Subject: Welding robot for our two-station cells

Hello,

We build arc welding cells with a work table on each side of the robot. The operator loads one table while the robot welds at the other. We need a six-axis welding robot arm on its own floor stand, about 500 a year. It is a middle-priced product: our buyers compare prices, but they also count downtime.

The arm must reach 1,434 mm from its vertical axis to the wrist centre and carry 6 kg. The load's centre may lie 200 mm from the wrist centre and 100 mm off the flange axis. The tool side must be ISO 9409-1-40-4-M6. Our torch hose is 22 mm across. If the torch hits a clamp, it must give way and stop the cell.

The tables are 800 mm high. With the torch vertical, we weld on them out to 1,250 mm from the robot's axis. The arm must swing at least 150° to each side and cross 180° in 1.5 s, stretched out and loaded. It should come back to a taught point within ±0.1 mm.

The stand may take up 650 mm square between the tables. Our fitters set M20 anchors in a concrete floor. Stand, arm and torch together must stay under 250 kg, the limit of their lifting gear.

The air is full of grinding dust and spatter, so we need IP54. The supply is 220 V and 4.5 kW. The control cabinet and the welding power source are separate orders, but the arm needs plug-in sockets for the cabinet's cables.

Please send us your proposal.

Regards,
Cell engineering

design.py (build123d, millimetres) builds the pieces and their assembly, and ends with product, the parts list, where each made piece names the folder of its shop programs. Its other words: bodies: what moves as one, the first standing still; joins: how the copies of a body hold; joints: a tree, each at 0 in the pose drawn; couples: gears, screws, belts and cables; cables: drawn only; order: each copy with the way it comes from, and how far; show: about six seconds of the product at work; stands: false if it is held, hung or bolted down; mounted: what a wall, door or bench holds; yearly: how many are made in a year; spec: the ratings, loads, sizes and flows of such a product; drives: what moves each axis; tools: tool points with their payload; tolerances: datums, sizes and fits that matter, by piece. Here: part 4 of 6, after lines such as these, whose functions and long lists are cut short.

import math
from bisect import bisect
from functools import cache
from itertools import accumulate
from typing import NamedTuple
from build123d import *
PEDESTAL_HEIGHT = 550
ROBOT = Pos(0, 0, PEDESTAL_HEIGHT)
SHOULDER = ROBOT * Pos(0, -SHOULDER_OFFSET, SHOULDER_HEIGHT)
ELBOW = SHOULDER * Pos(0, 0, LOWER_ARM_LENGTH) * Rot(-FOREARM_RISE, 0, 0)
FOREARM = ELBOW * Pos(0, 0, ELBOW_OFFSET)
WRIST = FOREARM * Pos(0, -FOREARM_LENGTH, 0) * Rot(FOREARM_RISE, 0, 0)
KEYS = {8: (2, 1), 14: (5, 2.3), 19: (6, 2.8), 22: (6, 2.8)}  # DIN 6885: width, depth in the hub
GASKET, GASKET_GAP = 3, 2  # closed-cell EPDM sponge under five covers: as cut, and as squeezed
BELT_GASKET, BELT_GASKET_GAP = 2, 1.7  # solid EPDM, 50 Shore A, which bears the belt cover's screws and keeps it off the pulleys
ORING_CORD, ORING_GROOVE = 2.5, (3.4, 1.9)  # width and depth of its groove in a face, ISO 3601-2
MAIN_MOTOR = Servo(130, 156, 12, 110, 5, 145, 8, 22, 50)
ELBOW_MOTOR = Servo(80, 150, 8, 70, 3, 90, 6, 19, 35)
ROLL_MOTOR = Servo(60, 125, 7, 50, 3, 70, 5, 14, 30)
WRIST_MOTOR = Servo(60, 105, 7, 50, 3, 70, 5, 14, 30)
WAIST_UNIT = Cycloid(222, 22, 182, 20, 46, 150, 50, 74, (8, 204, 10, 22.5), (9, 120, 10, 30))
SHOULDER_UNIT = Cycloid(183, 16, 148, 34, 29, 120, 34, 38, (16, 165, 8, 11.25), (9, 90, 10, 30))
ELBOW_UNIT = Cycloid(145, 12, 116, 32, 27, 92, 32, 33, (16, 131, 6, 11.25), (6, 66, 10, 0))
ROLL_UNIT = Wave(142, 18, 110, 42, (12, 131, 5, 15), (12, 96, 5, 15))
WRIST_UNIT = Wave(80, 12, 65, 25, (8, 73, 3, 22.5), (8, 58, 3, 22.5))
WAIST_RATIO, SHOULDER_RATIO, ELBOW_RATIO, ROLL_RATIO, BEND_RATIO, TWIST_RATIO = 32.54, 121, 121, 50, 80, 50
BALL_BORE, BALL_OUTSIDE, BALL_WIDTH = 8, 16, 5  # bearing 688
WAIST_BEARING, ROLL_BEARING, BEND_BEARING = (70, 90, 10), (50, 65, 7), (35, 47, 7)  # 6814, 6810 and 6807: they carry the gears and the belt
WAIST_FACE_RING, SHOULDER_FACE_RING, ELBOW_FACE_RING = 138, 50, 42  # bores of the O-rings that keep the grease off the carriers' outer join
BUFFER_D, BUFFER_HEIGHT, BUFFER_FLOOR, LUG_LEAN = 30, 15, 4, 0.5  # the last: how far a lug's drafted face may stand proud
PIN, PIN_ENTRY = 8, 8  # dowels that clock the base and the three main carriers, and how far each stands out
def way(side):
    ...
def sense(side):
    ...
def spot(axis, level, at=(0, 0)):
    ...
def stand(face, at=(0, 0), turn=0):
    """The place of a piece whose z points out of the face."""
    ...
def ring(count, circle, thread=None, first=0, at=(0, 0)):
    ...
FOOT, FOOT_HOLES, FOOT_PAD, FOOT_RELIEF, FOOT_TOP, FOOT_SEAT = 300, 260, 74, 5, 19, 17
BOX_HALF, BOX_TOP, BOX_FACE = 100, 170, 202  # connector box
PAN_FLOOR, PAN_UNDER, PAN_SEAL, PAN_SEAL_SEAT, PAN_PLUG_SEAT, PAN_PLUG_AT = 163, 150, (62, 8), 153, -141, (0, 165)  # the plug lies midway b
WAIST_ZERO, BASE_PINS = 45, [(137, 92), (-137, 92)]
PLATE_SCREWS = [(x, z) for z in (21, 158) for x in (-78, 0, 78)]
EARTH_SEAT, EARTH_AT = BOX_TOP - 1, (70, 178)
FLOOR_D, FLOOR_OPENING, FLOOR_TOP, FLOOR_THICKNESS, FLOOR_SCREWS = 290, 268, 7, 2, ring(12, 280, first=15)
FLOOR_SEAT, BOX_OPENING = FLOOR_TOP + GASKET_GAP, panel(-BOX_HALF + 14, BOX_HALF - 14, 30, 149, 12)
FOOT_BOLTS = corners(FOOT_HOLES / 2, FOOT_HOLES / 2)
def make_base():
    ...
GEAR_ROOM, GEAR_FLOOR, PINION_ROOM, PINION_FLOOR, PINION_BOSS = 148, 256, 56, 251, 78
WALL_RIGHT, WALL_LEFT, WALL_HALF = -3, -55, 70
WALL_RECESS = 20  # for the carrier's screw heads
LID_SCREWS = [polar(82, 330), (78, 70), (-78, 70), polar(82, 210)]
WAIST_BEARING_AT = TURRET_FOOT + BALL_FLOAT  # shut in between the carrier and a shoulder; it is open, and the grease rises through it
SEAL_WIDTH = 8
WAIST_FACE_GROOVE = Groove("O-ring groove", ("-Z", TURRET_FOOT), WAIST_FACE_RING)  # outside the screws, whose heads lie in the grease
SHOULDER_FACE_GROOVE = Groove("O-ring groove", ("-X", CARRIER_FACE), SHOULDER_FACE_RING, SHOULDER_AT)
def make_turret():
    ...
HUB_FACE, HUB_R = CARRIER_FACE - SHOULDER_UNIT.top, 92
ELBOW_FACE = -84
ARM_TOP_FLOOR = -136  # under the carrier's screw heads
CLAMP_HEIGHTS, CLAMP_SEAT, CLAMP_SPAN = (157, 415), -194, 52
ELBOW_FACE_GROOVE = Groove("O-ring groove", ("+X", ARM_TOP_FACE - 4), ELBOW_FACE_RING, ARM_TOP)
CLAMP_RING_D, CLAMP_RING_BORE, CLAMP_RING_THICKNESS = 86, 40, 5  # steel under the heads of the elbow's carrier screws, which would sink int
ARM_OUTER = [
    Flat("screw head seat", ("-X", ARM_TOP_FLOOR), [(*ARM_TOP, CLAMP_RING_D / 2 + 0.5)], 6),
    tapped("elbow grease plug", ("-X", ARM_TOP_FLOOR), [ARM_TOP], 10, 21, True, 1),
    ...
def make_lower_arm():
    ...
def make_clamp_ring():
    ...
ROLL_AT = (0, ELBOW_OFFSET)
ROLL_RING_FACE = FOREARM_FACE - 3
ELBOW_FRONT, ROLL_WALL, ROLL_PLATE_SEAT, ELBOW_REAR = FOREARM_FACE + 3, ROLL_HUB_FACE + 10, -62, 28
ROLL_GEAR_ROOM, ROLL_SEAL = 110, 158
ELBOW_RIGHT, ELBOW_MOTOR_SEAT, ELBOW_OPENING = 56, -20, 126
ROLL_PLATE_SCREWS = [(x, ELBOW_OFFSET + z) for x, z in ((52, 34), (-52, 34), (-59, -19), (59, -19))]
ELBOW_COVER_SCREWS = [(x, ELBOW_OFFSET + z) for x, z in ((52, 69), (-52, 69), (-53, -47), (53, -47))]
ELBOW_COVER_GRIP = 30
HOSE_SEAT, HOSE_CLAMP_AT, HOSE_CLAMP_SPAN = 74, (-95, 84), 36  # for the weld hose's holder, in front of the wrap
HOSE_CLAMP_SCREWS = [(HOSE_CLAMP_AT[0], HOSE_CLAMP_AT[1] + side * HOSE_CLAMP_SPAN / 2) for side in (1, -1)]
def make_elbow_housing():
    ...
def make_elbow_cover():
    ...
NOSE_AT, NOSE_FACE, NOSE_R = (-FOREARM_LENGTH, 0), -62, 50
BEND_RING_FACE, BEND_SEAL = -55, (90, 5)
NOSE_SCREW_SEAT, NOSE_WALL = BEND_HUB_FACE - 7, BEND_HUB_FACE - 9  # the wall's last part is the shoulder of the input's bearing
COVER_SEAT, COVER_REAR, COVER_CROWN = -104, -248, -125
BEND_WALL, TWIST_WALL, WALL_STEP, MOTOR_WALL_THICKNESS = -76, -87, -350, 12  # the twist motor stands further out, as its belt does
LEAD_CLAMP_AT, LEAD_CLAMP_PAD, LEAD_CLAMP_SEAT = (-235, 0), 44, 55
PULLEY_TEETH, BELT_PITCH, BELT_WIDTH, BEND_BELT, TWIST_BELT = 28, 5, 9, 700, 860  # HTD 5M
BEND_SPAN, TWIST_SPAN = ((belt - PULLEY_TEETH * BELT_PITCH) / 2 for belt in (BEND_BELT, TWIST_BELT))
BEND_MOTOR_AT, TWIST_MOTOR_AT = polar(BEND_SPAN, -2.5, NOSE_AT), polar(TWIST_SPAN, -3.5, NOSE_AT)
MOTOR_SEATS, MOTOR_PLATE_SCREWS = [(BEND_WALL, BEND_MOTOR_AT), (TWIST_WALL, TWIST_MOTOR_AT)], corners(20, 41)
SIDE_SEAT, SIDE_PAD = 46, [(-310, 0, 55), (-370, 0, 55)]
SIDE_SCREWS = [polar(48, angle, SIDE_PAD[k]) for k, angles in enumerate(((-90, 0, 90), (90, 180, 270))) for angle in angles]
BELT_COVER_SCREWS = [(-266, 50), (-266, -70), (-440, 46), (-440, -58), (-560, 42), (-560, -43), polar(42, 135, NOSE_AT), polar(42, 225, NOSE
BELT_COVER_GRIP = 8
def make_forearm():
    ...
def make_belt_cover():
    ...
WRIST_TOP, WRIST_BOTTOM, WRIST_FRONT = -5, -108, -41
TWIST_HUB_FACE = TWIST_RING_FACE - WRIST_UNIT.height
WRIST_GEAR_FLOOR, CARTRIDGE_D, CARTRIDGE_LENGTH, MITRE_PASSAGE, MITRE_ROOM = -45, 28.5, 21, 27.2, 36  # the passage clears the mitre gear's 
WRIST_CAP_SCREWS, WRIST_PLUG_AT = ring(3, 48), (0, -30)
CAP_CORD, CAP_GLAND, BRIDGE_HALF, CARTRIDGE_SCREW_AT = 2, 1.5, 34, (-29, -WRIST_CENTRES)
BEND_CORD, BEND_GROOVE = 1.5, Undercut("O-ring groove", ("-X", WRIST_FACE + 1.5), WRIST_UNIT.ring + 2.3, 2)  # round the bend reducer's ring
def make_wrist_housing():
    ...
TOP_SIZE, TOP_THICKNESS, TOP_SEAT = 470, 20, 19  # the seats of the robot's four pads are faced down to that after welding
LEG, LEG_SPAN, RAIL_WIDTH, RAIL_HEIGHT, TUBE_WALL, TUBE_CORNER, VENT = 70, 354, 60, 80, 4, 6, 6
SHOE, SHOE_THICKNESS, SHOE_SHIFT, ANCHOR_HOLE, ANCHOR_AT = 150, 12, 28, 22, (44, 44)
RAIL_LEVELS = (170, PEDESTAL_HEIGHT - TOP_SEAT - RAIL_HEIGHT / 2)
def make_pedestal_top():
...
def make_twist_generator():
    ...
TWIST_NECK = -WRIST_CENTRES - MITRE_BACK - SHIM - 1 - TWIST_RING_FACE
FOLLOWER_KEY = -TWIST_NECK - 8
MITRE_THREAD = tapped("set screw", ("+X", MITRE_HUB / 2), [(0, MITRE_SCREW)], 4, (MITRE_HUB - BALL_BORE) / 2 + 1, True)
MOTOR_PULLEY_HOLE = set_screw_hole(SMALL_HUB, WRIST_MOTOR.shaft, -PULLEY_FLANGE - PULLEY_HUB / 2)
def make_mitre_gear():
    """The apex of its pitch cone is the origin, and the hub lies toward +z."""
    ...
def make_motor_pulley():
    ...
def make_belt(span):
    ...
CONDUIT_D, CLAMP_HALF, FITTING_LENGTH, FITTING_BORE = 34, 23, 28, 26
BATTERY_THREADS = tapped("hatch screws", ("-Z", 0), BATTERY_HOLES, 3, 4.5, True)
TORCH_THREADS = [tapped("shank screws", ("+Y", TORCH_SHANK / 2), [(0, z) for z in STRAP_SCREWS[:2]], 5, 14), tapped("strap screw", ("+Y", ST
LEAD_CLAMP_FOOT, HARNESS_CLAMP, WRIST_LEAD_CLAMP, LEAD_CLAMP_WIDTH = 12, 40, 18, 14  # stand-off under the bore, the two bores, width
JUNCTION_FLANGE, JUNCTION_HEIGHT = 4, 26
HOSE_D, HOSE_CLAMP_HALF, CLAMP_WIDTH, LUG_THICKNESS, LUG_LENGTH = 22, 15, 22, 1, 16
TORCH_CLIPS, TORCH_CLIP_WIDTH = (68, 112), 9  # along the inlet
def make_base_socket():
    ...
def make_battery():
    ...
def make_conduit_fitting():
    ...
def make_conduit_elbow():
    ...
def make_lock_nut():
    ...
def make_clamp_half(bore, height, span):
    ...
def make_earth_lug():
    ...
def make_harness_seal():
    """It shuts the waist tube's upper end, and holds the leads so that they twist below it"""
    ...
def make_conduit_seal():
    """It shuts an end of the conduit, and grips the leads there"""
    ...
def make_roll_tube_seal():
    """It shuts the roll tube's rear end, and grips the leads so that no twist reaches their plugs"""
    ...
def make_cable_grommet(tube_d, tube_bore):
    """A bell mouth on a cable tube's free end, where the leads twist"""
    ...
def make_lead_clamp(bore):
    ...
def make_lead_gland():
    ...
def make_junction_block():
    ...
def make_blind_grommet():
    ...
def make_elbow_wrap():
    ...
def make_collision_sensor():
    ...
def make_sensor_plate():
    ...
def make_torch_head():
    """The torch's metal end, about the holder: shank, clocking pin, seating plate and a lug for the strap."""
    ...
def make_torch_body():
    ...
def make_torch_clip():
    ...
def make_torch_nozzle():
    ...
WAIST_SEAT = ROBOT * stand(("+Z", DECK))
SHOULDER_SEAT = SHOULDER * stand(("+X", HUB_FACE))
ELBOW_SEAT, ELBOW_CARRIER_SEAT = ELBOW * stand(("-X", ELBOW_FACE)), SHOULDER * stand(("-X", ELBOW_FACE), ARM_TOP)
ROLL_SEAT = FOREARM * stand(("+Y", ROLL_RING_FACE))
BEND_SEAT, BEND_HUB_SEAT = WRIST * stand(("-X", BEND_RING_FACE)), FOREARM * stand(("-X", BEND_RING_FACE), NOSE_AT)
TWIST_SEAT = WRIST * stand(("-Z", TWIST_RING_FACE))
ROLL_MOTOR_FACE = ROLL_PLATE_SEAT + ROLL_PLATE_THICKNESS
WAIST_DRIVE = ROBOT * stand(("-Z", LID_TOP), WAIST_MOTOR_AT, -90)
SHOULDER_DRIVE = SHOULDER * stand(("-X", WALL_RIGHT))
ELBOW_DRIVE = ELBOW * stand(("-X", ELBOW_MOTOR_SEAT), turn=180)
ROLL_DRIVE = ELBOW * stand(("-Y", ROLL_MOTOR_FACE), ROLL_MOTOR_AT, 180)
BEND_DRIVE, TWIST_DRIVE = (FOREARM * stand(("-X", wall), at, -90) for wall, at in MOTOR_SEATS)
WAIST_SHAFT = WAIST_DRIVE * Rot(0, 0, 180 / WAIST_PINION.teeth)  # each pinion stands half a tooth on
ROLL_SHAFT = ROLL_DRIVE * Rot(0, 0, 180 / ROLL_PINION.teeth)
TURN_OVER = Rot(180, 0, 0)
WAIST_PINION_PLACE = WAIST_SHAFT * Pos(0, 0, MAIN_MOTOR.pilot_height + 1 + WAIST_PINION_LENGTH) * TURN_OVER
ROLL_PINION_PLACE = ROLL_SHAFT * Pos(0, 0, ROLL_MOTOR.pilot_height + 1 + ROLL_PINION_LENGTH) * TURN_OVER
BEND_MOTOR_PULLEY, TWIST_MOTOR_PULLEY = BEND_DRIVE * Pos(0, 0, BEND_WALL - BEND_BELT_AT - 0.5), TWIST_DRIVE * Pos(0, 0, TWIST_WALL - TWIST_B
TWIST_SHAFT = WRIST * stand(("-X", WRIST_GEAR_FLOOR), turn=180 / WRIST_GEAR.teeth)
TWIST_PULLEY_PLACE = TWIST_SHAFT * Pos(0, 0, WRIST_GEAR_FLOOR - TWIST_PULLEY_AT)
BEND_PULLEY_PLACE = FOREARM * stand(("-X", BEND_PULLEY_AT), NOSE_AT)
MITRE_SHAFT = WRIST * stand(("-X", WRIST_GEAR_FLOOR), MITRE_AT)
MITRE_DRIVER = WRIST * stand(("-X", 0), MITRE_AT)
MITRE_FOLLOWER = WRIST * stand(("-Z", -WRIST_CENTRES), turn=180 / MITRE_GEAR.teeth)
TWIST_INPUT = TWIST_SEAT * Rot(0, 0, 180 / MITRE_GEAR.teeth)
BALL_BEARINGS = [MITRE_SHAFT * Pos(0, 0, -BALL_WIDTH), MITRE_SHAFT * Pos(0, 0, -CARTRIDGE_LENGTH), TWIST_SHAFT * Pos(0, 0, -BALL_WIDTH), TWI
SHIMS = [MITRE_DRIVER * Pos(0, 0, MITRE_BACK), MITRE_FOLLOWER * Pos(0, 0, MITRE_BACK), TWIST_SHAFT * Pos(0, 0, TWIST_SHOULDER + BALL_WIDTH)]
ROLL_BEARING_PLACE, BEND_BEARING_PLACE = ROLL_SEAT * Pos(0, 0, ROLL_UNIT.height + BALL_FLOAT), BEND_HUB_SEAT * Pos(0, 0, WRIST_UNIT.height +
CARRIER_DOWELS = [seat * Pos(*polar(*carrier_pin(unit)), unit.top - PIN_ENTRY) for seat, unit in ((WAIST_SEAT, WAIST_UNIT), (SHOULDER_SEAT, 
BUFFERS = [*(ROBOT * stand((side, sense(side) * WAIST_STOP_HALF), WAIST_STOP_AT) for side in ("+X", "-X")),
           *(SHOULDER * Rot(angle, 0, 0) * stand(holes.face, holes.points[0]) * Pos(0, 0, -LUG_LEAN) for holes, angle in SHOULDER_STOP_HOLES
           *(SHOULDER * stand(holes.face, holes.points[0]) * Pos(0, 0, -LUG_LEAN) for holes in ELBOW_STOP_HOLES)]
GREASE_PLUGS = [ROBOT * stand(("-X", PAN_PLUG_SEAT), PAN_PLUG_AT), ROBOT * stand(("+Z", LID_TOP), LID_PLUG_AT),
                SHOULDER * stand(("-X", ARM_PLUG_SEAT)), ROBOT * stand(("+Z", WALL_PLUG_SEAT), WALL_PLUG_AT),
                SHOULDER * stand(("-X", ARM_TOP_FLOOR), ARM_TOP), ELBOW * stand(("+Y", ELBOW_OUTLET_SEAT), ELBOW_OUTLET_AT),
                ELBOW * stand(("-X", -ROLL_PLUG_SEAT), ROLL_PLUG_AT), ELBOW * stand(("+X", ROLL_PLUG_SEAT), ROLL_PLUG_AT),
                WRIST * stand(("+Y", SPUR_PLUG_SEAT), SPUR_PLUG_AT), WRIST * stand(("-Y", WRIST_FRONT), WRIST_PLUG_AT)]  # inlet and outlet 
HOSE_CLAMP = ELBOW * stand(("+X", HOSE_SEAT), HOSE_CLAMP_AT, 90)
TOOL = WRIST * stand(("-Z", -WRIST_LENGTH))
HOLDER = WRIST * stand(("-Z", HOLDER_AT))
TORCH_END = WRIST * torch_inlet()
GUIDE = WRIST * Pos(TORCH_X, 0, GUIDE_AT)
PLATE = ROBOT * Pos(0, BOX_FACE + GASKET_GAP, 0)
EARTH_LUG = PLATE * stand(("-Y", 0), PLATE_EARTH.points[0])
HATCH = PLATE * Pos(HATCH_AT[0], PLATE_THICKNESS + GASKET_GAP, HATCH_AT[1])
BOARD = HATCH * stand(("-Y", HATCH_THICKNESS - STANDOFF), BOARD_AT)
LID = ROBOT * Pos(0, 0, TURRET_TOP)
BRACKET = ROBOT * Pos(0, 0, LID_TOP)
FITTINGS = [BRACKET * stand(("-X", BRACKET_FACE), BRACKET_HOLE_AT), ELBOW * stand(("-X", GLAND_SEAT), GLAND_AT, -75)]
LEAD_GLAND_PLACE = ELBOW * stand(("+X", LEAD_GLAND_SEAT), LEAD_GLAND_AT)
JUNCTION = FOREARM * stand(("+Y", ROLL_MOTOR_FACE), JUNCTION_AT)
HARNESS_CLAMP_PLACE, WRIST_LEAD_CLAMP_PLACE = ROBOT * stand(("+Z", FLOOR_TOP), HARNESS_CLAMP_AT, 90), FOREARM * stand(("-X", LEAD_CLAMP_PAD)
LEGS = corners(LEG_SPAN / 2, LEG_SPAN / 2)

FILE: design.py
class Screws(NamedTuple):
    """A set of screws of one size: the body that they move with, and the face that their heads bear on."""
    body: str
    frame: Location
    face: tuple
    points: list
    thread: int
    length: int
    standard: str = "ISO4762"

    def copies(self):
        return [self.frame * stand(self.face, at) * make_screw(self.standard, self.thread, self.length) for at in self.points]


def flange_screws(body, drive, motor, length):
    return Screws(body, drive, ("-Z", -motor.flange), ring(4, motor.circle, first=45), motor.screw, length)


def unit_screws(body, seat, level, pattern, length):
    return Screws(body, seat, ("+Z", level), ring(*pattern), pattern[2], length)


def set_screw(body, place, shaft_level, z, thread, length):
    return Screws(body, place, ("+X", shaft_level + length), [(0, z)], thread, length, "ISO4026")


CENTRE, WASHER, END_WASHER, SMALL_END_WASHER, EARTH_WASHER, SLOT_WASHER, BUFFER_SCREW = [(0, 0)], 3, 3, 1.5, 1.6, 0.8, 14
KEY_TOP = WRIST_MOTOR.shaft / 2 + KEYS[WRIST_MOTOR.shaft][1] - 0.3
CONE_TIP = CARTRIDGE_D / 2 - 1  # from the cartridge's axis, when the cone bears on the edge of the groove
SCREWS = {
    "Foot bolt": Screws("base", ROBOT, ("+Z", FOOT_SEAT + WASHER), FOOT_BOLTS, 16, 40),
    "Floor screw": Screws("base", ROBOT, ("-Z", FLOOR_TOP - FLOOR_THICKNESS), FLOOR_SCREWS, 4, 10, "ISO7380"),
    "Connector plate screw": Screws("base", PLATE, ("+Y", PLATE_THICKNESS), PLATE_SCREWS, 5, 16),
    "Socket screw": Screws("base", PLATE, ("+Y", PLATE_THICKNESS + SOCKET_FLANGE), around(SOCKET_HOLES, *SOCKETS), 4, 10),
    "Earth stud screw": Screws("base", PLATE, ("-Y", -LUG_THICKNESS), PLATE_EARTH.points, 5, 6, "ISO7380"),
    "Base earth screw": Screws("base", ROBOT, ("+Z", EARTH_SEAT + EARTH_WASHER), [EARTH_AT], 6, 12),
    "Hatch screw": Screws("base", HATCH, ("+Y", HATCH_THICKNESS), HATCH_HOLES, 4, 10, "ISO7380"),
    "Battery screw": Screws("base", HATCH, ("+Y", HATCH_THICKNESS), around(BATTERY_HOLES, BATTERY_AT), 3, 6, "ISO7380"),
    "Board screw": Screws("base", BOARD, ("+Z", BOARD_THICKNESS), BOARD_HOLES, 3, 6, "ISO7380"),
    "Harness clamp screw": Screws("base", ROBOT, ("-Z", FLOOR_TOP - FLOOR_THICKNESS), [HARNESS_CLAMP_AT], 5, 8, "ISO7380"),
    "Waist case screw": unit_screws("base", WAIST_SEAT, WAIST_UNIT.flange_height, WAIST_UNIT.case_screws, 40),
    "Waist carrier screw": unit_screws("turret", ROBOT, GEAR_FLOOR, WAIST_UNIT.carrier_screws, 30),
    "Waist gear screw, thread lock": unit_screws("waist sleeve", ROBOT, SLEEVE_TOP - GEAR_PILOT + WAIST_GEAR_WEB, SLEEVE_SCREWS, 20),
    "Waist pinion screw, thread lock": Screws("waist rotor", WAIST_PINION_PLACE, ("-Z", -END_WASHER), CENTRE, 8, 20),
    "Lid screw": Screws("turret", LID, ("+Z", LID_THICKNESS - LID_SCREW_SINK), LID_SCREWS, 6, 25),
    "Waist motor screw": flange_screws("turret", WAIST_DRIVE, MAIN_MOTOR, 25),
    "Bracket screw, thread lock": Screws("turret", BRACKET, ("+Z", BRACKET_THICKNESS), BRACKET_SCREWS, 6, 12),
    "Shoulder carrier screw": unit_screws("turret", SHOULDER_SEAT, WALL_RIGHT - WALL_RECESS - HUB_FACE, SHOULDER_UNIT.carrier_screws, 45),
    "Shoulder motor screw": flange_screws("turret", SHOULDER_DRIVE, MAIN_MOTOR, 25),
    "Shoulder input screw, thread lock": Screws("shoulder rotor", SHOULDER_DRIVE, ("+Z", SHOULDER_INPUT[1]), CENTRE, 8, 80),
    "Shoulder case screw": unit_screws("lower arm", SHOULDER_SEAT, SHOULDER_UNIT.flange_height, SHOULDER_UNIT.case_screws, 30),
    "Conduit clamp screw": Screws("lower arm", SHOULDER, ("-X", CLAMP_SEAT - 2 * CLAMP_HALF), ARM_OUTER[-1].points, 5, 55),
    "Elbow carrier screw": unit_screws("lower arm", ELBOW_CARRIER_SEAT, ELBOW_FACE - ARM_TOP_FLOOR + CLAMP_RING_THICKNESS, ELBOW_UNIT.carrier_screws, 40),
    "Elbow case screw": unit_screws("elbow", ELBOW_SEAT, ELBOW_UNIT.flange_height, ELBOW_UNIT.case_screws, 25),
    "Elbow motor screw": flange_screws("elbow", ELBOW_DRIVE, ELBOW_MOTOR, 20),
    "Elbow input screw, thread lock": Screws("elbow rotor", ELBOW_DRIVE, ("+Z", ELBOW_INPUT[1]), CENTRE, 6, 55),
    "Elbow cover screw": Screws("elbow", ELBOW, ("+Y", ELBOW_REAR + ELBOW_COVER_GRIP), ELBOW_COVER_SCREWS, 4, 40),
    "Hose clamp screw": Screws("elbow", ELBOW, ("+X", HOSE_SEAT + 2 * HOSE_CLAMP_HALF), HOSE_CLAMP_SCREWS, 5, 40),
    "Roll hub screw": unit_screws("elbow", ROLL_SEAT, ROLL_WALL - ROLL_RING_FACE, ROLL_UNIT.hub_screws, 20),
    "Roll plate screw": Screws("elbow", ELBOW, ("+Y", ROLL_MOTOR_FACE), ROLL_PLATE_SCREWS, 4, 20),
    "Junction screw": Screws("elbow", JUNCTION, ("+Z", JUNCTION_FLANGE), JUNCTION_HOLES, 4, 10),
    "Roll motor screw": flange_screws("elbow", ROLL_DRIVE, ROLL_MOTOR, 16),
    "Roll pinion screw, thread lock": set_screw("roll rotor", ROLL_PINION_PLACE, KEY_TOP, ROLL_PINION_SCREW, 4, 5),
    "Roll gear screw, thread lock": unit_screws("roll input", ROLL_SEAT, ROLL_SHAFT_END - GEAR_PILOT + ROLL_GEAR_WIDTH - ROLL_RING_FACE, ROLL_SHAFT_SCREWS, 16),
    "Roll ring screw": unit_screws("forearm", ROLL_SEAT, ROLL_UNIT.ring_height, ROLL_UNIT.ring_screws, 30),
    "Bend hub screw": unit_screws("forearm", BEND_HUB_SEAT, BEND_RING_FACE - NOSE_SCREW_SEAT, WRIST_UNIT.hub_screws, 12),
    "Bend motor screw": flange_screws("forearm", BEND_DRIVE, WRIST_MOTOR, 12),
    "Twist motor screw": flange_screws("forearm", TWIST_DRIVE, WRIST_MOTOR, 12),
    "Bend plate screw": Screws("forearm", FOREARM, ("-X", BEND_WALL - MOTOR_PLATE_THICKNESS - SLOT_WASHER), around(MOTOR_PLATE_SCREWS, BEND_MOTOR_AT), 4, 16),
    "Twist plate screw": Screws("forearm", FOREARM, ("-X", TWIST_WALL - MOTOR_PLATE_THICKNESS - SLOT_WASHER), around(MOTOR_PLATE_SCREWS, TWIST_MOTOR_AT), 4, 16),
    "Lead clamp screw": Screws("forearm", FOREARM, ("+X", LEAD_CLAMP_SEAT), [LEAD_CLAMP_AT], 5, 16, "ISO7380"),
    "Belt cover screw": Screws("forearm", FOREARM, ("-X", COVER_SEAT - BELT_COVER_GRIP), BELT_COVER_SCREWS, 4, 16),
    "Motor cover screw": Screws("forearm", FOREARM, ("+X", SIDE_SEAT + GASKET_GAP + COVER_SHEET), SIDE_SCREWS, 4, 12, "ISO7380"),
    "Bend motor pulley screw, thread lock": set_screw("bend rotor", BEND_MOTOR_PULLEY, KEY_TOP, MOTOR_PULLEY_HOLE.points[0][1], 4, 5),
    "Twist motor pulley screw, thread lock": set_screw("twist rotor", TWIST_MOTOR_PULLEY, KEY_TOP, MOTOR_PULLEY_HOLE.points[0][1], 4, 5),
    "Bend pulley screw, thread lock": unit_screws("bend input", BEND_PULLEY_PLACE, PULLEY_LENGTH - BEND_PULLEY_HOLES[0].depth, BEND_SHAFT_SCREWS, 12),
    "Twist pulley screw, thread lock": Screws("twist shaft", TWIST_PULLEY_PLACE, ("+Z", TWIST_PULLEY_FLOOR + SMALL_END_WASHER), CENTRE, 3, 8),
    "Mitre driver screw, thread lock": set_screw("mitre shaft", MITRE_DRIVER, SMALL_KEY_TOP, MITRE_SCREW, 4, 5),
    "Mitre follower screw, thread lock": set_screw("twist input", MITRE_FOLLOWER, SMALL_KEY_TOP, MITRE_SCREW, 4, 5),
    "Cartridge screw, thread lock": Screws("wrist", WRIST, ("+Y", CONE_TIP + 16), [CARTRIDGE_SCREW_AT], 5, 16, "ISO4027"),
    "Bend ring screw": unit_screws("wrist", BEND_SEAT, WRIST_UNIT.ring_height, WRIST_UNIT.ring_screws, 20),
    "Twist ring screw": unit_screws("wrist", TWIST_SEAT, WRIST_UNIT.ring_height, WRIST_UNIT.ring_screws, 20),
    "Wrist cap screw": Screws("wrist", WRIST, ("+Z", WRIST_TOP + COVER_SHEET), WRIST_CAP_SCREWS, 3, 8, "ISO7380"),
    "Flange screw": unit_screws("flange", TWIST_SEAT, WRIST_UNIT.height + FLANGE_DISC - FLANGE_SINK, WRIST_UNIT.hub_screws, 12),
    "Adapter screw": Screws("flange", TOOL, ("+Z", ADAPTER_GRIP), FLANGE_BOLTS, 6, 20),
    "Sensor screw": unit_screws("flange", TOOL, ADAPTER_LENGTH + SENSOR_GRIP, SENSOR_SCREWS, 20),
    "Holder screw, thread lock": unit_screws("torch", HOLDER, HOLDER_GRIP, HOLDER_SCREWS, 16),
    "Torch screw": Screws("torch", HOLDER, ("+Y", STRAP_SEAT + STRAP_THICKNESS), TORCH_THREADS[0].points, 5, 25, "ISO7380"),
    "Strap screw": Screws("torch", HOLDER, ("+Y", STRAP_SEAT + STRAP_THICKNESS), TORCH_THREADS[1].points, 5, 12, "ISO7380"),
    "Wire guide screw": Screws("torch", GUIDE, ("-Y", GUIDE_SINK - GUIDE_HALF), GUIDE_SCREWS, 4, 20),
}


def screws(name):
    return SCREWS[name].copies()


def bearing_places(seat, unit):
    low, high = disc_zone(unit)
    return [seat * Pos(0, 0, z) for z in (low - MAIN_BEARING_WIDTH, high)]


def disc_places(seat, unit):
    middle = sum(disc_zone(unit)) / 2
    return [seat * Pos(0, 0, z) for z in (middle - DISC_WIDTH - 0.5, middle + 0.5)]


def in_groove(frame, groove):
    return frame * stand(groove.face, groove.at) * Pos(0, 0, -ORING_GROOVE[1] / 2)


def belt_place(level, motor_at):
    return FOREARM * stand(("+X", level - BELT_WIDTH), NOSE_AT, math.degrees(math.atan2(motor_at[1] - NOSE_AT[1], motor_at[0] - NOSE_AT[0])))

if __name__ == "__main__":
    leg, rail, foot = make_pedestal_leg(), make_pedestal_rail(), make_pedestal_foot()
    motor_plate, motor_pulley = make_wrist_motor_plate(), make_motor_pulley()
    clamp_seats = [SHOULDER * stand(("-X", CLAMP_SEAT), (0, z)) for z in CLAMP_HEIGHTS]
    assembly = Compound(children=[
        *[Rot(0, 0, 90 * k) * Pos(LEG_SPAN / 2 + SHOE_SHIFT, LEG_SPAN / 2 + SHOE_SHIFT, 0) * foot for k in range(4)],  # Pedestal foot
        *[Pos(x, y, SHOE_THICKNESS) * Rot(0, 0, 180 * (x > 0)) * leg for x, y in LEGS],  # Pedestal leg
        *[Rot(0, 0, 90 * k) * Pos(0, LEG_SPAN / 2, z) * rail for z in RAIL_LEVELS for k in range(4)],  # Pedestal rail
        Pos(0, 0, PEDESTAL_HEIGHT - TOP_SEAT) * make_pedestal_top(),  # Pedestal top-1
        *[ROBOT * Pos(*at, PIN_ENTRY - 20) * make_dowel(PIN, 20) for at in BASE_PINS],  # Base dowel
        ROBOT * make_base(),  # Base-1
        *[ROBOT * Pos(*at, FOOT_SEAT) * make_ring(17, 30, WASHER) for at in FOOT_BOLTS],  # Foot washer
        *screws("Foot bolt"),  # Foot bolt
        ROBOT * Pos(0, 0, FLOOR_SEAT - GASKET) * make_floor_gasket(),  # Floor gasket-1
        ROBOT * Pos(0, 0, FLOOR_TOP - FLOOR_THICKNESS) * make_base_floor(),  # Base floor-1
        *screws("Floor screw"),  # Floor screw
        HARNESS_CLAMP_PLACE * make_lead_clamp(HARNESS_CLAMP),  # Harness clamp-1
        *screws("Harness clamp screw"),  # Harness clamp screw
        ROBOT * stand(("-Y", BOX_FACE + GASKET)) * make_plate_gasket(),  # Plate gasket-1
        PLATE * make_connector_plate(),  # Connector plate-1
        *screws("Connector plate screw"),  # Connector plate screw
        EARTH_LUG * make_earth_lug(),  # Earth lug-1
        *screws("Earth stud screw"),  # Earth stud screw
        ROBOT * Pos(*EARTH_AT, EARTH_SEAT) * make_ring(6.4, 12, EARTH_WASHER),  # Earth washer-1
        *screws("Base earth screw"),  # Base earth screw
        PLATE * stand(("+Y", PLATE_THICKNESS), SOCKETS[0]) * make_base_socket(),  # Power socket-1
        PLATE * stand(("+Y", PLATE_THICKNESS), SOCKETS[1]) * make_base_socket(),  # Encoder socket-1
        *screws("Socket screw"),  # Socket screw
        HATCH * stand(("-Y", GASKET - GASKET_GAP)) * make_hatch_gasket(),  # Hatch gasket-1
        HATCH * make_battery_hatch(),  # Battery hatch-1
        *screws("Hatch screw"),  # Hatch screw
        *[HATCH * stand(("-Y", HATCH_THICKNESS), at) * make_ring(3, STANDOFF_D, STANDOFF) for at in HATCH_REAMED.points],  # Standoff
        BOARD * make_battery_board(),  # Battery board-1
        *screws("Board screw"),  # Board screw
        HATCH * stand(("-Y", 0), BATTERY_AT) * make_battery(),  # Encoder battery-1
        *screws("Battery screw"),  # Battery screw
        *[place * make_buffer() for place in BUFFERS],  # Stop buffer
        *[place * Pos(0, 0, BUFFER_FLOOR) * make_screw("ISO7380", 6, BUFFER_SCREW) for place in BUFFERS],  # Buffer screw
        *[place * make_grease_plug() for place in GREASE_PLUGS],  # Grease plug
        *[place * make_dowel(PIN, 2 * PIN_ENTRY) for place in CARRIER_DOWELS],  # Carrier dowel

        ROBOT * Pos(0, 0, PAN_SEAL_SEAT) * make_lip_seal(WAIST_TUBE_D - 1, *PAN_SEAL),  # Pan lip seal-1
        WAIST_SEAT * make_cycloid_case(WAIST_UNIT),  # Waist reducer case-1
        WAIST_SEAT * Pos(0, 0, WAIST_UNIT.above) * TURN_OVER * make_output_seal(WAIST_UNIT),  # Waist output seal-1
        *[place * make_main_bearing(WAIST_UNIT) for place in bearing_places(WAIST_SEAT, WAIST_UNIT)],  # Waist main bearing
        WAIST_SEAT * make_cycloid_carrier(WAIST_UNIT),  # Waist reducer carrier-1
        *[place * make_cycloid_disc(WAIST_UNIT) for place in disc_places(WAIST_SEAT, WAIST_UNIT)],  # Waist cycloid disc
        WAIST_SEAT * make_waist_sleeve(),  # Waist input sleeve-1
        WAIST_SEAT * Pos(0, 0, WAIST_INPUT_BEARING_AT) * make_ring(*WAIST_INPUT_BEARING),  # Waist input bearing-1
        ROBOT * Pos(0, 0, WAIST_BEARING_AT) * make_thin_bearing_ring(WAIST_BEARING, False),  # Waist bearing inner ring-1
        ROBOT * Pos(0, 0, WAIST_BEARING_AT) * make_thin_bearing_ring(WAIST_BEARING, True),  # Waist bearing outer ring-1
        in_groove(ROBOT, WAIST_FACE_GROOVE) * make_o_ring(WAIST_FACE_RING),  # Waist face O-ring-1
        WAIST_SEAT * Pos(0, 0, ORING_AT) * make_o_ring(WAIST_UNIT.body - 4),  # Waist O-ring-1
        *screws("Waist case screw"),  # Waist case screw
        ROBOT * make_turret(),  # Turret-1
        *screws("Waist carrier screw"),  # Waist carrier screw
        ROBOT * Pos(0, 0, SLEEVE_TOP - GEAR_PILOT) * make_waist_gear(),  # Waist gear-1
        ROBOT * Pos(0, 0, SLEEVE_TOP - GEAR_PILOT + WAIST_GEAR_WEB - WAIST_SEAL[1]) * make_lip_seal(WAIST_TUBE_D - 1, *WAIST_SEAL),  # Waist lip seal-1
        *screws("Waist gear screw, thread lock"),  # Waist gear screw, thread lock
        LID * make_gear_lid(),  # Gear lid-1
        *screws("Lid screw"),  # Lid screw
        BRACKET * make_waist_cable_tube(),  # Waist cable tube-1
        BRACKET * Pos(0, 0, -WAIST_TUBE_LENGTH) * make_cable_grommet(WAIST_TUBE_D, WAIST_TUBE_BORE),  # Cable grommet-1
        BRACKET * Pos(0, 0, 2) * make_harness_seal(),  # Harness seal-1
        WAIST_DRIVE * make_motor_stator(MAIN_MOTOR),  # Main motor stator-1
        WAIST_DRIVE * make_rating_plate(),  # Main motor plate-1
        WAIST_DRIVE * make_motor_brake(MAIN_MOTOR),  # Main motor brake-1
        WAIST_DRIVE * make_motor_encoder(MAIN_MOTOR),  # Main motor encoder-1
        WAIST_SHAFT * make_motor_rotor(MAIN_MOTOR),  # Main motor rotor-1
        WAIST_PINION_PLACE * make_waist_pinion(),  # Waist pinion-1
        WAIST_PINION_PLACE * Pos(0, 0, -END_WASHER) * make_ring(8.4, 30, END_WASHER),  # End washer-1
        *screws("Waist pinion screw, thread lock"),  # Waist pinion screw, thread lock
        *screws("Waist motor screw"),  # Waist motor screw
        BRACKET * make_harness_bracket(),  # Harness bracket-1
        *screws("Bracket screw, thread lock"),  # Bracket screw, thread lock
        FITTINGS[0] * make_conduit_fitting(),  # Conduit fitting-1
        FITTINGS[1] * make_conduit_elbow(),  # Conduit elbow-1
        *[place * Pos(0, 0, -2) * make_conduit_seal() for place in FITTINGS],  # Conduit seal
        FITTINGS[0] * Pos(0, 0, -BRACKET_THICKNESS - 6) * make_lock_nut(),  # Lock nut-1

        SHOULDER * stand(("-X", WALL_RIGHT - WALL_RECESS)) * make_lip_seal(SHOULDER_INPUT[0], 50, SEAL_WIDTH),  # Shoulder lip seal-1
        SHOULDER_SEAT * make_cycloid_case(SHOULDER_UNIT),  # Shoulder reducer case-1
        SHOULDER_SEAT * Pos(0, 0, SHOULDER_UNIT.above) * TURN_OVER * make_output_seal(SHOULDER_UNIT),  # Shoulder output seal-1
        *[place * make_main_bearing(SHOULDER_UNIT) for place in bearing_places(SHOULDER_SEAT, SHOULDER_UNIT)],  # Shoulder main bearing
        SHOULDER_SEAT * make_cycloid_carrier(SHOULDER_UNIT),  # Shoulder reducer carrier-1
        *[place * make_cycloid_disc(SHOULDER_UNIT) for place in disc_places(SHOULDER_SEAT, SHOULDER_UNIT)],  # Shoulder cycloid disc
        SHOULDER_SEAT * Pos(0, 0, ORING_AT) * make_o_ring(SHOULDER_UNIT.body - 4),  # Shoulder O-ring-1
        in_groove(ROBOT, SHOULDER_FACE_GROOVE) * make_o_ring(SHOULDER_FACE_RING),  # Shoulder face O-ring-1
        *screws("Shoulder case screw"),  # Shoulder case screw
        *screws("Shoulder carrier screw"),  # Shoulder carrier screw
        SHOULDER_DRIVE * make_motor_stator(MAIN_MOTOR),  # Main motor stator-2
        SHOULDER_DRIVE * make_rating_plate(),  # Main motor plate-2
        SHOULDER_DRIVE * make_motor_brake(MAIN_MOTOR),  # Main motor brake-2
        SHOULDER_DRIVE * make_motor_encoder(MAIN_MOTOR),  # Main motor encoder-2
        SHOULDER_DRIVE * make_motor_rotor(MAIN_MOTOR),  # Main motor rotor-2
        SHOULDER_DRIVE * make_input_gear(MAIN_MOTOR, SHOULDER_INPUT),  # Shoulder input gear-1
        *screws("Shoulder input screw, thread lock"),  # Shoulder input screw, thread lock
        *screws("Shoulder motor screw"),  # Shoulder motor screw
        SHOULDER * make_lower_arm(),  # Lower arm-1
        *[seat * half * make_clamp_half(CONDUIT_D, CLAMP_HALF, CLAMP_SPAN) for seat in clamp_seats for half in (Pos(), Pos(0, 0, 2 * CLAMP_HALF) * TURN_OVER)],  # Conduit clamp half
        *screws("Conduit clamp screw"),  # Conduit clamp screw

        ELBOW_SEAT * make_cycloid_case(ELBOW_UNIT),  # Elbow reducer case-1
        ELBOW_SEAT * Pos(0, 0, ELBOW_UNIT.above) * TURN_OVER * make_output_seal(ELBOW_UNIT),  # Elbow output seal-1
        *[place * make_main_bearing(ELBOW_UNIT) for place in bearing_places(ELBOW_SEAT, ELBOW_UNIT)],  # Elbow main bearing
        ELBOW_CARRIER_SEAT * make_cycloid_carrier(ELBOW_UNIT),  # Elbow reducer carrier-1
        *[place * make_cycloid_disc(ELBOW_UNIT) for place in disc_places(ELBOW_CARRIER_SEAT, ELBOW_UNIT)],  # Elbow cycloid disc
        ELBOW_SEAT * Pos(0, 0, ORING_AT) * make_o_ring(ELBOW_UNIT.body - 4),  # Elbow O-ring-1
        in_groove(SHOULDER, ELBOW_FACE_GROOVE) * make_o_ring(ELBOW_FACE_RING),  # Elbow face O-ring-1
        *screws("Elbow case screw"),  # Elbow case screw
        ELBOW_CARRIER_SEAT * Pos(0, 0, ELBOW_FACE - ARM_TOP_FLOOR) * make_clamp_ring(),  # Clamp ring-1
        *screws("Elbow carrier screw"),  # Elbow carrier screw
        ELBOW * make_elbow_housing(),  # Elbow housing-1
        LEAD_GLAND_PLACE * make_lead_gland(),  # Lead gland-1
        ELBOW * stand(("-X", ELBOW_MOTOR_SEAT - 4)) * make_lip_seal(ELBOW_INPUT[0], 45, SEAL_WIDTH),  # Elbow lip seal-1
        ELBOW_DRIVE * make_motor_stator(ELBOW_MOTOR),  # Elbow motor stator-1
        ELBOW_DRIVE * make_motor_brake(ELBOW_MOTOR),  # Elbow motor brake-1
        ELBOW_DRIVE * make_motor_encoder(ELBOW_MOTOR),  # Elbow motor encoder-1
        ELBOW_DRIVE * make_motor_rotor(ELBOW_MOTOR),  # Elbow motor rotor-1
        ELBOW_DRIVE * make_input_gear(ELBOW_MOTOR, ELBOW_INPUT),  # Elbow input gear-1
        *screws("Elbow input screw, thread lock"),  # Elbow input screw, thread lock
        *screws("Elbow motor screw"),  # Elbow motor screw
        ELBOW * make_elbow_wrap(),  # Elbow wrap-1
        *[HOSE_CLAMP * half * make_clamp_half(HOSE_D, HOSE_CLAMP_HALF, HOSE_CLAMP_SPAN) for half in (Pos(), Pos(0, 0, 2 * HOSE_CLAMP_HALF) * TURN_OVER)],  # Hose clamp half
        *screws("Hose clamp screw"),  # Hose clamp screw

        ELBOW * stand(("+Y", ELBOW_FRONT), ROLL_AT) * make_lip_seal(ROLL_UNIT.ring, ROLL_SEAL, SEAL_WIDTH),  # Roll lip seal-1
        ROLL_SEAT * make_flexspline(ROLL_UNIT, ROLL_SHAFT_D, ROLL_INPUT_BEARING),  # Roll flexspline-1
        ROLL_SEAT * Pos(0, 0, 3) * make_ring(*ROLL_INPUT_BEARING),  # Roll input bearing-1
        ROLL_SEAT * Pos(0, 0, 3) * make_crossed_roller(ROLL_UNIT),  # Roll crossed roller bearing-1
        ROLL_SEAT * make_circular_spline(ROLL_UNIT, ROLL_SHAFT_D + INPUT_SHOULDER + 1),  # Roll circular spline-1
        ROLL_SEAT * make_hollow_generator(ROLL_UNIT, ROLL_SHAFT_BORE, ROLL_INPUT_BEARING, ROLL_BEARING, ROLL_SHAFT_THREADS),  # Roll wave generator-1
        ROLL_BEARING_PLACE * make_thin_bearing_ring(ROLL_BEARING, False),  # Roll bearing inner ring-1
        ROLL_BEARING_PLACE * make_thin_bearing_ring(ROLL_BEARING, True),  # Roll bearing outer ring-1
        *screws("Roll ring screw"),  # Roll ring screw
        *screws("Roll hub screw"),  # Roll hub screw
        FOREARM * stand(("+Y", ROLL_SHAFT_END - GEAR_PILOT)) * make_roll_gear(),  # Roll gear-1
        FOREARM * stand(("+Y", ROLL_SHAFT_END - GEAR_PILOT + ROLL_GEAR_WIDTH - ROLL_TUBE_SEAL[2])) * make_lip_seal(*ROLL_TUBE_SEAL),  # Roll tube lip seal-1
        *screws("Roll gear screw, thread lock"),  # Roll gear screw, thread lock
        FOREARM * Pos(0, ROLL_PLATE_SEAT, 0) * make_roll_motor_plate(),  # Roll motor plate-1
        *screws("Roll plate screw"),  # Roll plate screw
        JUNCTION * make_junction_block(),  # Junction block-1
        *screws("Junction screw"),  # Junction screw
        FOREARM * stand(("+Y", ROLL_MOTOR_FACE)) * make_roll_cable_tube(),  # Roll cable tube-1
        FOREARM * stand(("+Y", ROLL_MOTOR_FACE - ROLL_TUBE_LENGTH)) * make_cable_grommet(ROLL_TUBE_D, ROLL_TUBE_BORE),  # Roll grommet-1
        FOREARM * stand(("+Y", ROLL_MOTOR_FACE + 2)) * make_roll_tube_seal(),  # Roll harness seal-1
        ROLL_DRIVE * make_motor_stator(ROLL_MOTOR),  # Roll motor stator-1
        ROLL_DRIVE * make_motor_brake(ROLL_MOTOR),  # Roll motor brake-1
        ROLL_DRIVE * make_motor_encoder(ROLL_MOTOR),  # Roll motor encoder-1
        ROLL_SHAFT * make_motor_rotor(ROLL_MOTOR),  # Roll motor rotor-1
        ROLL_PINION_PLACE * make_roll_pinion(),  # Roll pinion-1
        *screws("Roll pinion screw, thread lock"),  # Roll pinion screw, thread lock
        *screws("Roll motor screw"),  # Roll motor screw
        ELBOW * stand(("-Y", ELBOW_REAR + GASKET)) * make_elbow_cover_gasket(),  # Elbow cover gasket-1
        ELBOW * make_elbow_cover(),  # Elbow cover-1
        *screws("Elbow cover screw"),  # Elbow cover screw

        FOREARM * make_forearm(),  # Forearm-1
        WRIST_LEAD_CLAMP_PLACE * make_lead_clamp(WRIST_LEAD_CLAMP),  # Lead clamp-1
        *screws("Lead clamp screw"),  # Lead clamp screw
        *[FOREARM * stand(("-X", wall), at) * motor_plate for wall, at in MOTOR_SEATS],  # Wrist motor plate
        *[FOREARM * stand(("-X", wall - MOTOR_PLATE_THICKNESS), slot) * make_ring(4.3, 9, SLOT_WASHER) for wall, at in MOTOR_SEATS for slot in around(MOTOR_PLATE_SCREWS, at)],  # Slot washer
        *screws("Bend plate screw"),  # Bend plate screw
        *screws("Twist plate screw"),  # Twist plate screw
        *[drive * make_motor_stator(WRIST_MOTOR) for drive in (BEND_DRIVE, TWIST_DRIVE)],  # Wrist motor stator
        *[drive * make_motor_brake(WRIST_MOTOR) for drive in (BEND_DRIVE, TWIST_DRIVE)],  # Wrist motor brake
        *[drive * make_motor_encoder(WRIST_MOTOR) for drive in (BEND_DRIVE, TWIST_DRIVE)],  # Wrist motor encoder
        *[drive * make_motor_rotor(WRIST_MOTOR) for drive in (BEND_DRIVE, TWIST_DRIVE)],  # Wrist motor rotor
        *screws("Bend motor screw"),  # Bend motor screw
        *screws("Twist motor screw"),  # Twist motor screw
        *[place * motor_pulley for place in (BEND_MOTOR_PULLEY, TWIST_MOTOR_PULLEY)],  # Motor pulley
        *screws("Bend motor pulley screw, thread lock"),  # Bend motor pulley screw, thread lock
        *screws("Twist motor pulley screw, thread lock"),  # Twist motor pulley screw, thread lock
        belt_place(BEND_BELT_AT, BEND_MOTOR_AT) * make_belt(BEND_SPAN),  # Bend belt-1
        belt_place(TWIST_BELT_AT, TWIST_MOTOR_AT) * make_belt(TWIST_SPAN),  # Twist belt-1
        FOREARM * stand(("+X", COVER_SEAT - BELT_GASKET)) * make_belt_cover_gasket(),  # Belt cover gasket-1
        FOREARM * make_belt_cover(),  # Belt cover-1
        *screws("Belt cover screw"),  # Belt cover screw
        FOREARM * stand(("+X", SIDE_SEAT)) * make_motor_cover_gasket(),  # Motor cover gasket-1
        FOREARM * Pos(SIDE_SEAT + GASKET_GAP, 0, 0) * make_motor_cover(),  # Motor cover-1
        *screws("Motor cover screw"),  # Motor cover screw
        FOREARM * stand(("+X", SIDE_SEAT + GASKET_GAP + COVER_SHEET), BLIND_PLUG_AT) * make_blind_grommet(),  # Blind grommet-1

        FOREARM * stand(("-X", NOSE_FACE), NOSE_AT) * make_lip_seal(WRIST_UNIT.ring, *BEND_SEAL),  # Bend lip seal-1
        BEND_SEAT * make_flexspline(WRIST_UNIT, BEND_SHAFT_D, BEND_INPUT_BEARING),  # Bend flexspline-1
        BEND_SEAT * Pos(0, 0, 3) * make_ring(*BEND_INPUT_BEARING),  # Bend input bearing-1
        BEND_SEAT * Pos(0, 0, 3) * make_crossed_roller(WRIST_UNIT),  # Bend crossed roller bearing-1
        BEND_HUB_SEAT * make_circular_spline(WRIST_UNIT, BEND_SHAFT_D + INPUT_SHOULDER + 1),  # Bend circular spline-1
        BEND_HUB_SEAT * make_hollow_generator(WRIST_UNIT, BEND_SHAFT_BORE, BEND_INPUT_BEARING, BEND_BEARING, BEND_SHAFT_THREADS),  # Bend wave generator-1
        BEND_BEARING_PLACE * make_thin_bearing_ring(BEND_BEARING, False),  # Bend bearing inner ring-1
        BEND_BEARING_PLACE * make_thin_bearing_ring(BEND_BEARING, True),  # Bend bearing outer ring-1
        *screws("Bend ring screw"),  # Bend ring screw
        *screws("Bend hub screw"),  # Bend hub screw
        BEND_PULLEY_PLACE * make_bend_pulley(),  # Bend pulley-1
        *screws("Bend pulley screw, thread lock"),  # Bend pulley screw, thread lock
        WRIST * make_wrist_housing(),  # Wrist housing-1
        WRIST * stand(BEND_GROOVE.face) * Pos(0, 0, -BEND_GROOVE.width / 2) * make_o_ring(WRIST_UNIT.ring, BEND_CORD),  # Bend O-ring-1
        TWIST_SHAFT * make_twist_shaft(),  # Twist shaft-1
        TWIST_PULLEY_PLACE * make_twist_pulley(),  # Twist pulley-1
        TWIST_PULLEY_PLACE * Pos(0, 0, TWIST_PULLEY_FLOOR) * make_ring(3.2, 11, SMALL_END_WASHER),  # Pulley washer-1
        *screws("Twist pulley screw, thread lock"),  # Twist pulley screw, thread lock
        MITRE_SHAFT * make_mitre_shaft(),  # Mitre shaft-1
        MITRE_SHAFT * Pos(0, 0, -CARTRIDGE_LENGTH) * make_mitre_cartridge(),  # Mitre cartridge-1
        *[place * make_ring(BALL_BORE, 10.6, BALL_WIDTH) for place in BALL_BEARINGS],  # Bearing inner ring
        *[place * make_ring(11, BALL_OUTSIDE, BALL_WIDTH) for place in BALL_BEARINGS],  # Bearing outer ring
        *[place * make_mitre_gear() for place in (MITRE_DRIVER, MITRE_FOLLOWER)],  # Mitre gear
        *[place * make_small_key() for place in (MITRE_SHAFT * Pos(0, 0, MITRE_KEY), TWIST_SHAFT * Pos(0, 0, TWIST_KEY), TWIST_INPUT * Pos(0, 0, FOLLOWER_KEY))],  # Key
        *[place * make_ring(BALL_BORE + 0.05, COLLAR_D, SHIM) for place in SHIMS],  # Shim
        *screws("Mitre driver screw, thread lock"),  # Mitre driver screw, thread lock
        *screws("Mitre follower screw, thread lock"),  # Mitre follower screw, thread lock
        *screws("Cartridge screw, thread lock"),  # Cartridge screw, thread lock
        WRIST * Pos(0, 0, WRIST_TOP - CAP_GLAND / 2) * make_o_ring(MITRE_ROOM, CAP_CORD),  # Cap O-ring-1
        WRIST * Pos(0, 0, WRIST_TOP) * make_wrist_cap(),  # Wrist cap-1
        *screws("Wrist cap screw"),  # Wrist cap screw

        TWIST_SEAT * make_flexspline(WRIST_UNIT, COLLAR_D, neck=TWIST_NECK),  # Twist flexspline-1
        TWIST_SEAT * Pos(0, 0, 3) * make_crossed_roller(WRIST_UNIT),  # Twist crossed roller bearing-1
        TWIST_SEAT * make_circular_spline(WRIST_UNIT, COLLAR_D),  # Twist circular spline-1
        TWIST_INPUT * make_twist_generator(),  # Twist wave generator-1
        *screws("Twist ring screw"),  # Twist ring screw
        WRIST * Pos(0, 0, WRIST_BOTTOM) * make_lip_seal(FLANGE_D, WRIST_UNIT.ring + 4, 7),  # Twist lip seal-1

        WRIST * stand(("-Z", TWIST_HUB_FACE)) * make_tool_flange(),  # Tool flange-1
        *screws("Flange screw"),  # Flange screw
        TOOL * Pos(*DOWEL_AT, -6) * make_dowel(DOWEL, 12),  # Tool dowel-1
        TOOL * make_tool_adapter(),  # Tool adapter-1
        *screws("Adapter screw"),  # Adapter screw
        TOOL * Pos(0, 0, ADAPTER_LENGTH) * make_collision_sensor(),  # Collision sensor-1
        TOOL * Pos(0, 0, ADAPTER_LENGTH) * make_sensor_plate(),  # Collision sensor plate-1
        *screws("Sensor screw"),  # Sensor screw
        HOLDER * make_torch_holder(),  # Torch holder-1
        *screws("Holder screw, thread lock"),  # Holder screw, thread lock
        HOLDER * make_torch_head(),  # Torch head-1
        *[TORCH_END * Pos(0, 0, along) * make_torch_clip() for along in TORCH_CLIPS],  # Torch clip
        WRIST * make_torch_body(),  # Torch body-1
        WRIST * stand(("-Z", NOZZLE_AT), (TORCH_X, 0)) * make_torch_nozzle(),  # Torch nozzle-1
        HOLDER * Pos(0, STRAP_SEAT, 0) * make_torch_strap(),  # Torch strap-1
        *screws("Torch screw"),  # Torch screw
        *screws("Strap screw"),  # Strap screw
        GUIDE * make_wire_guide_clamp(),  # Wire guide clamp-1
        *screws("Wire guide screw"),  # Wire guide screw
    ])


# ---------------------------------------------------------------- The product
TURQUOISE, DARK_GREY, BLACK = "#4fbfe0 paint", "#34373a paint", "#1d1d21 paint"
MAIN_MOTOR_NAME = "AC servo motor, 130 frame, 220 V 1.5 kW, 6 N m, 2500 rpm (4000 at most), 18 N m peak, with 24 V brake 12 N m, 17-bit absolute encoder and shaft seal, IP65"
ELBOW_MOTOR_NAME = "AC servo motor, 80 frame, 220 V 750 W, 2.4 N m, 3000 rpm (5000 at most), 7.2 N m peak, with 24 V brake 3.2 N m, 17-bit absolute encoder and shaft seal, IP65"
ROLL_MOTOR_NAME = "AC servo motor, 60 frame, 220 V 400 W, 1.27 N m, 3000 rpm (6000 at most), 3.8 N m peak, with 24 V brake 1.3 N m, 17-bit absolute encoder and shaft seal, IP65"
WRIST_MOTOR_NAME = "AC servo motor, 60 frame, 220 V 200 W, 0.64 N m, 3000 rpm (6000 at most), 1.9 N m peak, with 24 V brake 1.3 N m, 17-bit absolute encoder and shaft seal, IP65"
ROLL_UNIT_NAME = f"hollow strain wave reducer, size 32, {ROLL_RATIO}:1, with crossed roller bearing and a sealed input bearing"
BEND_UNIT_NAME = f"hollow strain wave reducer, size 17, {BEND_RATIO}:1, with crossed roller bearing and a sealed input bearing"
WAIST_UNIT_NAME = f"hollow cycloidal reducer RV-50C, {WAIST_RATIO}:1, 490 N m, with angular contact main bearings, input bearing and output seal"
SENSOR_NAME = f"torch collision sensor 45, 24 V, normally closed; its sprung plate gives way at 16 N m, by up to {SENSOR_TILT} degrees, and seats itself again"
GASKETS = {"Floor gasket": "Base", "Plate gasket": "Base", "Hatch gasket": "Connector plate", "Elbow cover gasket": "Elbow housing", "Belt cover gasket": "Forearm", "Motor cover gasket": "Forearm"}  # and their seats
TORCH_NAME = "machine welding torch 350 A with side inlet and ceramic nozzle"


def point(frame, *at):
    return [round(v, 3) for v in (frame * Pos(*(at or (0, 0, 0)))).position]


def heading(frame, towards):
    towards = way(towards) if isinstance(towards, str) else Vector(towards).normalized()
    return [round(v, 6) for v in (frame * Pos(towards)).position - frame.position]


def made(name, material, finish):
    return {name: {"folder": name.lower().replace(" ", "_"), "material": material, "finish": finish}}


def bought(name, sold_as, finish, material, grams, *holes, male=None):
    threads = [{"male": False, "d": h.d, "pitch": h.pitch, "from": list(spot(h.face[0], h.face[1], at)), "to": list(spot(h.face[0], h.face[1] - sense(h.face[0]) * h.depth, at))} for h in holes for at in h.points]
    if male:
        threads.append({"male": True, "d": male[0], "pitch": male[1], "from": [0, 0, 0], "to": [0, 0, -male[2]]})
    return {name: {"bought": sold_as, "finish": finish, "material": material, "grams": grams, **({"threads": threads} if threads else {})}}


def motor_pieces(name, sold_as, motor, grams):
    return (bought(f"{name} motor stator", sold_as, BLACK, "aluminium", grams[0]) | bought(f"{name} motor brake", sold_as, BLACK, "steel", grams[1])
            | bought(f"{name} motor encoder", sold_as, BLACK, "aluminium", grams[2]) | bought(f"{name} motor rotor", sold_as, "steel", "steel", grams[3], shaft_thread(motor)))


def cycloid_pieces(name, sold_as, unit, grams, input_name, *input_threads):
    return (bought(f"{name} reducer case", sold_as, TURQUOISE, "steel", grams[0]) | bought(f"{name} reducer carrier", sold_as, "steel", "steel", grams[1], carrier_threads(unit))
            | bought(f"{name} cycloid disc", sold_as, "steel", "steel", grams[2]) | bought(f"{name} main bearing", sold_as, "steel", "steel", grams[3])
            | bought(f"{name} {input_name}", sold_as, "steel", "steel", grams[4], *input_threads) | bought(f"{name} output seal", sold_as, "black rubber", "rubber NBR", unit.carrier // 8)
            | {f"{name} O-ring": {"bought": f"ORING {unit.body - 4}x{ORING_CORD}", "material": "rubber NBR"}})


def wave_pieces(name, sold_as, unit, grams, *input_threads):
    return (bought(f"{name} flexspline", sold_as, "steel", "steel", grams[0]) | bought(f"{name} circular spline", sold_as, "steel", "steel", grams[1], hub_threads(unit))
            | bought(f"{name} crossed roller bearing", sold_as, "steel", "steel", grams[2]) | bought(f"{name} wave generator", sold_as, "steel", "steel", grams[3], *input_threads))


def thin_bearing_pieces(name, number, size, grams):
    sold_as = f"ball bearing {number}, {size[0]}x{size[1]}x{size[2]}"
    return bought(f"{name} bearing inner ring", sold_as, "steel", "steel", grams[0]) | bought(f"{name} bearing outer ring", sold_as, "steel", "steel", grams[1])


def seal_piece(name, size, grams):
    return bought(f"{name} lip seal", f"radial shaft seal {size}, NBR", "black rubber", "rubber NBR", grams)


SCREW_FINISHES = {"Shoulder case screw": TURQUOISE, **dict.fromkeys(("Shoulder motor screw", "Waist motor screw", "Torch screw", "Strap screw"), "zinc steel")}
PIECES = {
    **made("Pedestal top", "mild steel S235", DARK_GREY), **made("Pedestal leg", "mild steel S235", DARK_GREY),
    **made("Pedestal rail", "mild steel S235", DARK_GREY), **made("Pedestal foot", "mild steel S235", DARK_GREY),
    **made("Base", "ductile iron", TURQUOISE), **made("Turret", "ductile iron", TURQUOISE),
    # The aluminium castings come from the foundry aged to T6
    **made("Lower arm", "aluminium A356", TURQUOISE), **made("Elbow housing", "aluminium A356", TURQUOISE), **made("Elbow cover", "aluminium A356", TURQUOISE),
    **made("Forearm", "aluminium A356", TURQUOISE), **made("Belt cover", "aluminium A356", TURQUOISE), **made("Wrist housing", "aluminium A356", TURQUOISE),
    **made("Base floor", "steel DC01", TURQUOISE), **made("Connector plate", "mild steel S235", TURQUOISE), **made("Battery hatch", "steel DC01", TURQUOISE), **made("Harness bracket", "mild steel S235", BLACK),
    **made("Motor cover", "aluminium 5052-H32", TURQUOISE), **made("Wrist cap", "aluminium 5052-H32", TURQUOISE), **made("Battery board", "FR4", "green"),
    **made("Gear lid", "aluminium 6061-T6", TURQUOISE), **made("Roll motor plate", "aluminium 6061-T6", "aluminium"), **made("Wrist motor plate", "mild steel S235", "zinc steel"),
    **made("Waist cable tube", "steel C45", "blackened steel"), **made("Roll cable tube", "steel C45", "blackened steel"), **made("Clamp ring", "structural steel S355", "zinc steel"),
    **made("Waist gear", "alloy steel 42CrMo4", "steel"), **made("Waist pinion", "case-hardening steel 16MnCr5", "steel"),
    **made("Roll gear", "alloy steel 42CrMo4", "steel"), **made("Roll pinion", "alloy steel 42CrMo4", "steel"),
    **made("Twist shaft", "alloy steel 42CrMo4", "steel"), **made("Mitre shaft", "alloy steel 42CrMo4", "steel"), **made("Mitre cartridge", "aluminium 7075-T6", "aluminium"),
    **made("Bend pulley", "aluminium 6061-T6", "aluminium"), **made("Twist pulley", "aluminium 6061-T6", "aluminium"),
    **made("Tool flange", "alloy steel 42CrMo4", "steel"), **made("Tool adapter", "aluminium 6061-T6", "aluminium"),
    **made("Torch holder", "phenolic laminate", "black plastic"), **made("Torch strap", "aluminium 5052-H32", "aluminium"), **made("Wire guide clamp", "aluminium 6061-T6", "aluminium"),
    **{name: made(name, "rubber EPDM" if name == "Belt cover gasket" else "foam", "black rubber")[name] for name in GASKETS},
    **motor_pieces("Main", MAIN_MOTOR_NAME, MAIN_MOTOR, (4300, 1400, 700, 1900)), **motor_pieces("Elbow", ELBOW_MOTOR_NAME, ELBOW_MOTOR, (1700, 600, 200, 800)),
    **bought("Main motor plate", MAIN_MOTOR_NAME, "aluminium", "aluminium", 3),
    **motor_pieces("Roll", ROLL_MOTOR_NAME, ROLL_MOTOR, (900, 300, 60, 420)), **motor_pieces("Wrist", WRIST_MOTOR_NAME, WRIST_MOTOR, (680, 250, 50, 340)),
    **cycloid_pieces("Waist", WAIST_UNIT_NAME, WAIST_UNIT, (5400, 3800, 950, 530, 2000), "input sleeve", SLEEVE_THREADS), **bought("Waist input bearing", WAIST_UNIT_NAME, "steel", "steel", 90),
    **cycloid_pieces("Shoulder", f"cycloidal reducer RV-60N, {SHOULDER_RATIO}:1, 600 N m, with angular contact main bearings and output seal", SHOULDER_UNIT, (3200, 2700, 750, 420, 600), "input gear"),
    **cycloid_pieces("Elbow", f"cycloidal reducer RV-20E, {ELBOW_RATIO}:1, 167 N m, with angular contact main bearings and output seal", ELBOW_UNIT, (1700, 1400, 400, 320, 300), "input gear"),
    **wave_pieces("Roll", ROLL_UNIT_NAME, ROLL_UNIT, (960, 1200, 180, 800), ROLL_SHAFT_THREADS), **bought("Roll input bearing", ROLL_UNIT_NAME, "steel", "steel", 36),
    **wave_pieces("Bend", BEND_UNIT_NAME, WRIST_UNIT, (190, 250, 60, 230), BEND_SHAFT_THREADS), **bought("Bend input bearing", BEND_UNIT_NAME, "steel", "steel", 15),
    **thin_bearing_pieces("Waist", "6814", WAIST_BEARING, (55, 80)), **thin_bearing_pieces("Roll", "6810", ROLL_BEARING, (20, 32)), **thin_bearing_pieces("Bend", "6807-2RS", BEND_BEARING, (11, 18)),
    **wave_pieces("Twist", f"strain wave reducer with keyed input shaft on its own bearings, size 17, {TWIST_RATIO}:1, with crossed roller bearing", WRIST_UNIT, (270, 280, 60, 120)),
    **seal_piece("Waist", "45x52x4", 3), **seal_piece("Pan", "45x62x8", 16), **seal_piece("Roll tube", "30x37x4", 2), **seal_piece("Shoulder", "35x50x8", 10), **seal_piece("Elbow", "30x45x8", 9),
    **seal_piece("Roll", "142x158x8", 40), **seal_piece("Bend", "80x90x5", 10), **seal_piece("Twist", "72x84x7", 13),
    **bought("Mitre gear", "steel mitre gear, module 1.25, 20 teeth, bore 8 with keyway, hardened teeth", "blackened steel", "steel", 30, MITRE_THREAD),
    **bought("Motor pulley", f"timing pulley HTD {PULLEY_TEETH}-5M-09, one flange, bore 14 with keyway", "aluminium", "aluminium", 50, MOTOR_PULLEY_HOLE),
    **bought("Key", "parallel key DIN 6885 A 2x2x10", "steel", "steel", 0.3), **bought("Shim", "shim ring 8x10, 0.8 to 1.2 thick", "steel", "steel", 0.2),
    **bought("Pulley washer", "shaft end washer 3.2x11x1.5", "blackened steel", "steel", 1),
    **bought("Bend belt", f"toothed belt HTD {BEND_BELT}-5M-{BELT_WIDTH}, 5 mm pitch", "black rubber", "rubber CR", 24),
    **bought("Twist belt", f"toothed belt HTD {TWIST_BELT}-5M-{BELT_WIDTH}, 5 mm pitch", "black rubber", "rubber CR", 30),
    **bought("Stop buffer", "polyurethane stop buffer 30x15 with steel floor, for M6", "#d8cf9a plastic", "TPU", 15),
    **bought("Grease plug", "screw plug DIN 908 M10x1, with sealant on its thread", TURQUOISE, "steel", 7, male=(10, 1, 8)),
    **bought("End washer", "shaft end washer 8.4x30x3", "blackened steel", "steel", 15),
    **bought("Power socket", "heavy-duty bulkhead socket 10B, modular: 20 pins 400 V 16 A, 12 pins 250 V 10 A and earth, keyed, with flange gasket", "grey paint", "aluminium", 190),
    **bought("Encoder socket", "heavy-duty bulkhead socket 10B, 42 pins and earth, 250 V 10 A, keyed, with flange gasket", "grey paint", "aluminium", 180),
    **bought("Encoder battery", "lithium primary pack 3.6 V 5.2 Ah, two ER14505 cells with fuse, keyed lead and holder with brass inserts", "blue plastic", "ABS", 50, BATTERY_THREADS),
    **bought("Conduit fitting", "conduit fitting M32x1.5 that locks into conduit 34", "black plastic", "PA6", 30, male=(FITTING_THREAD, 1.5, 12)),
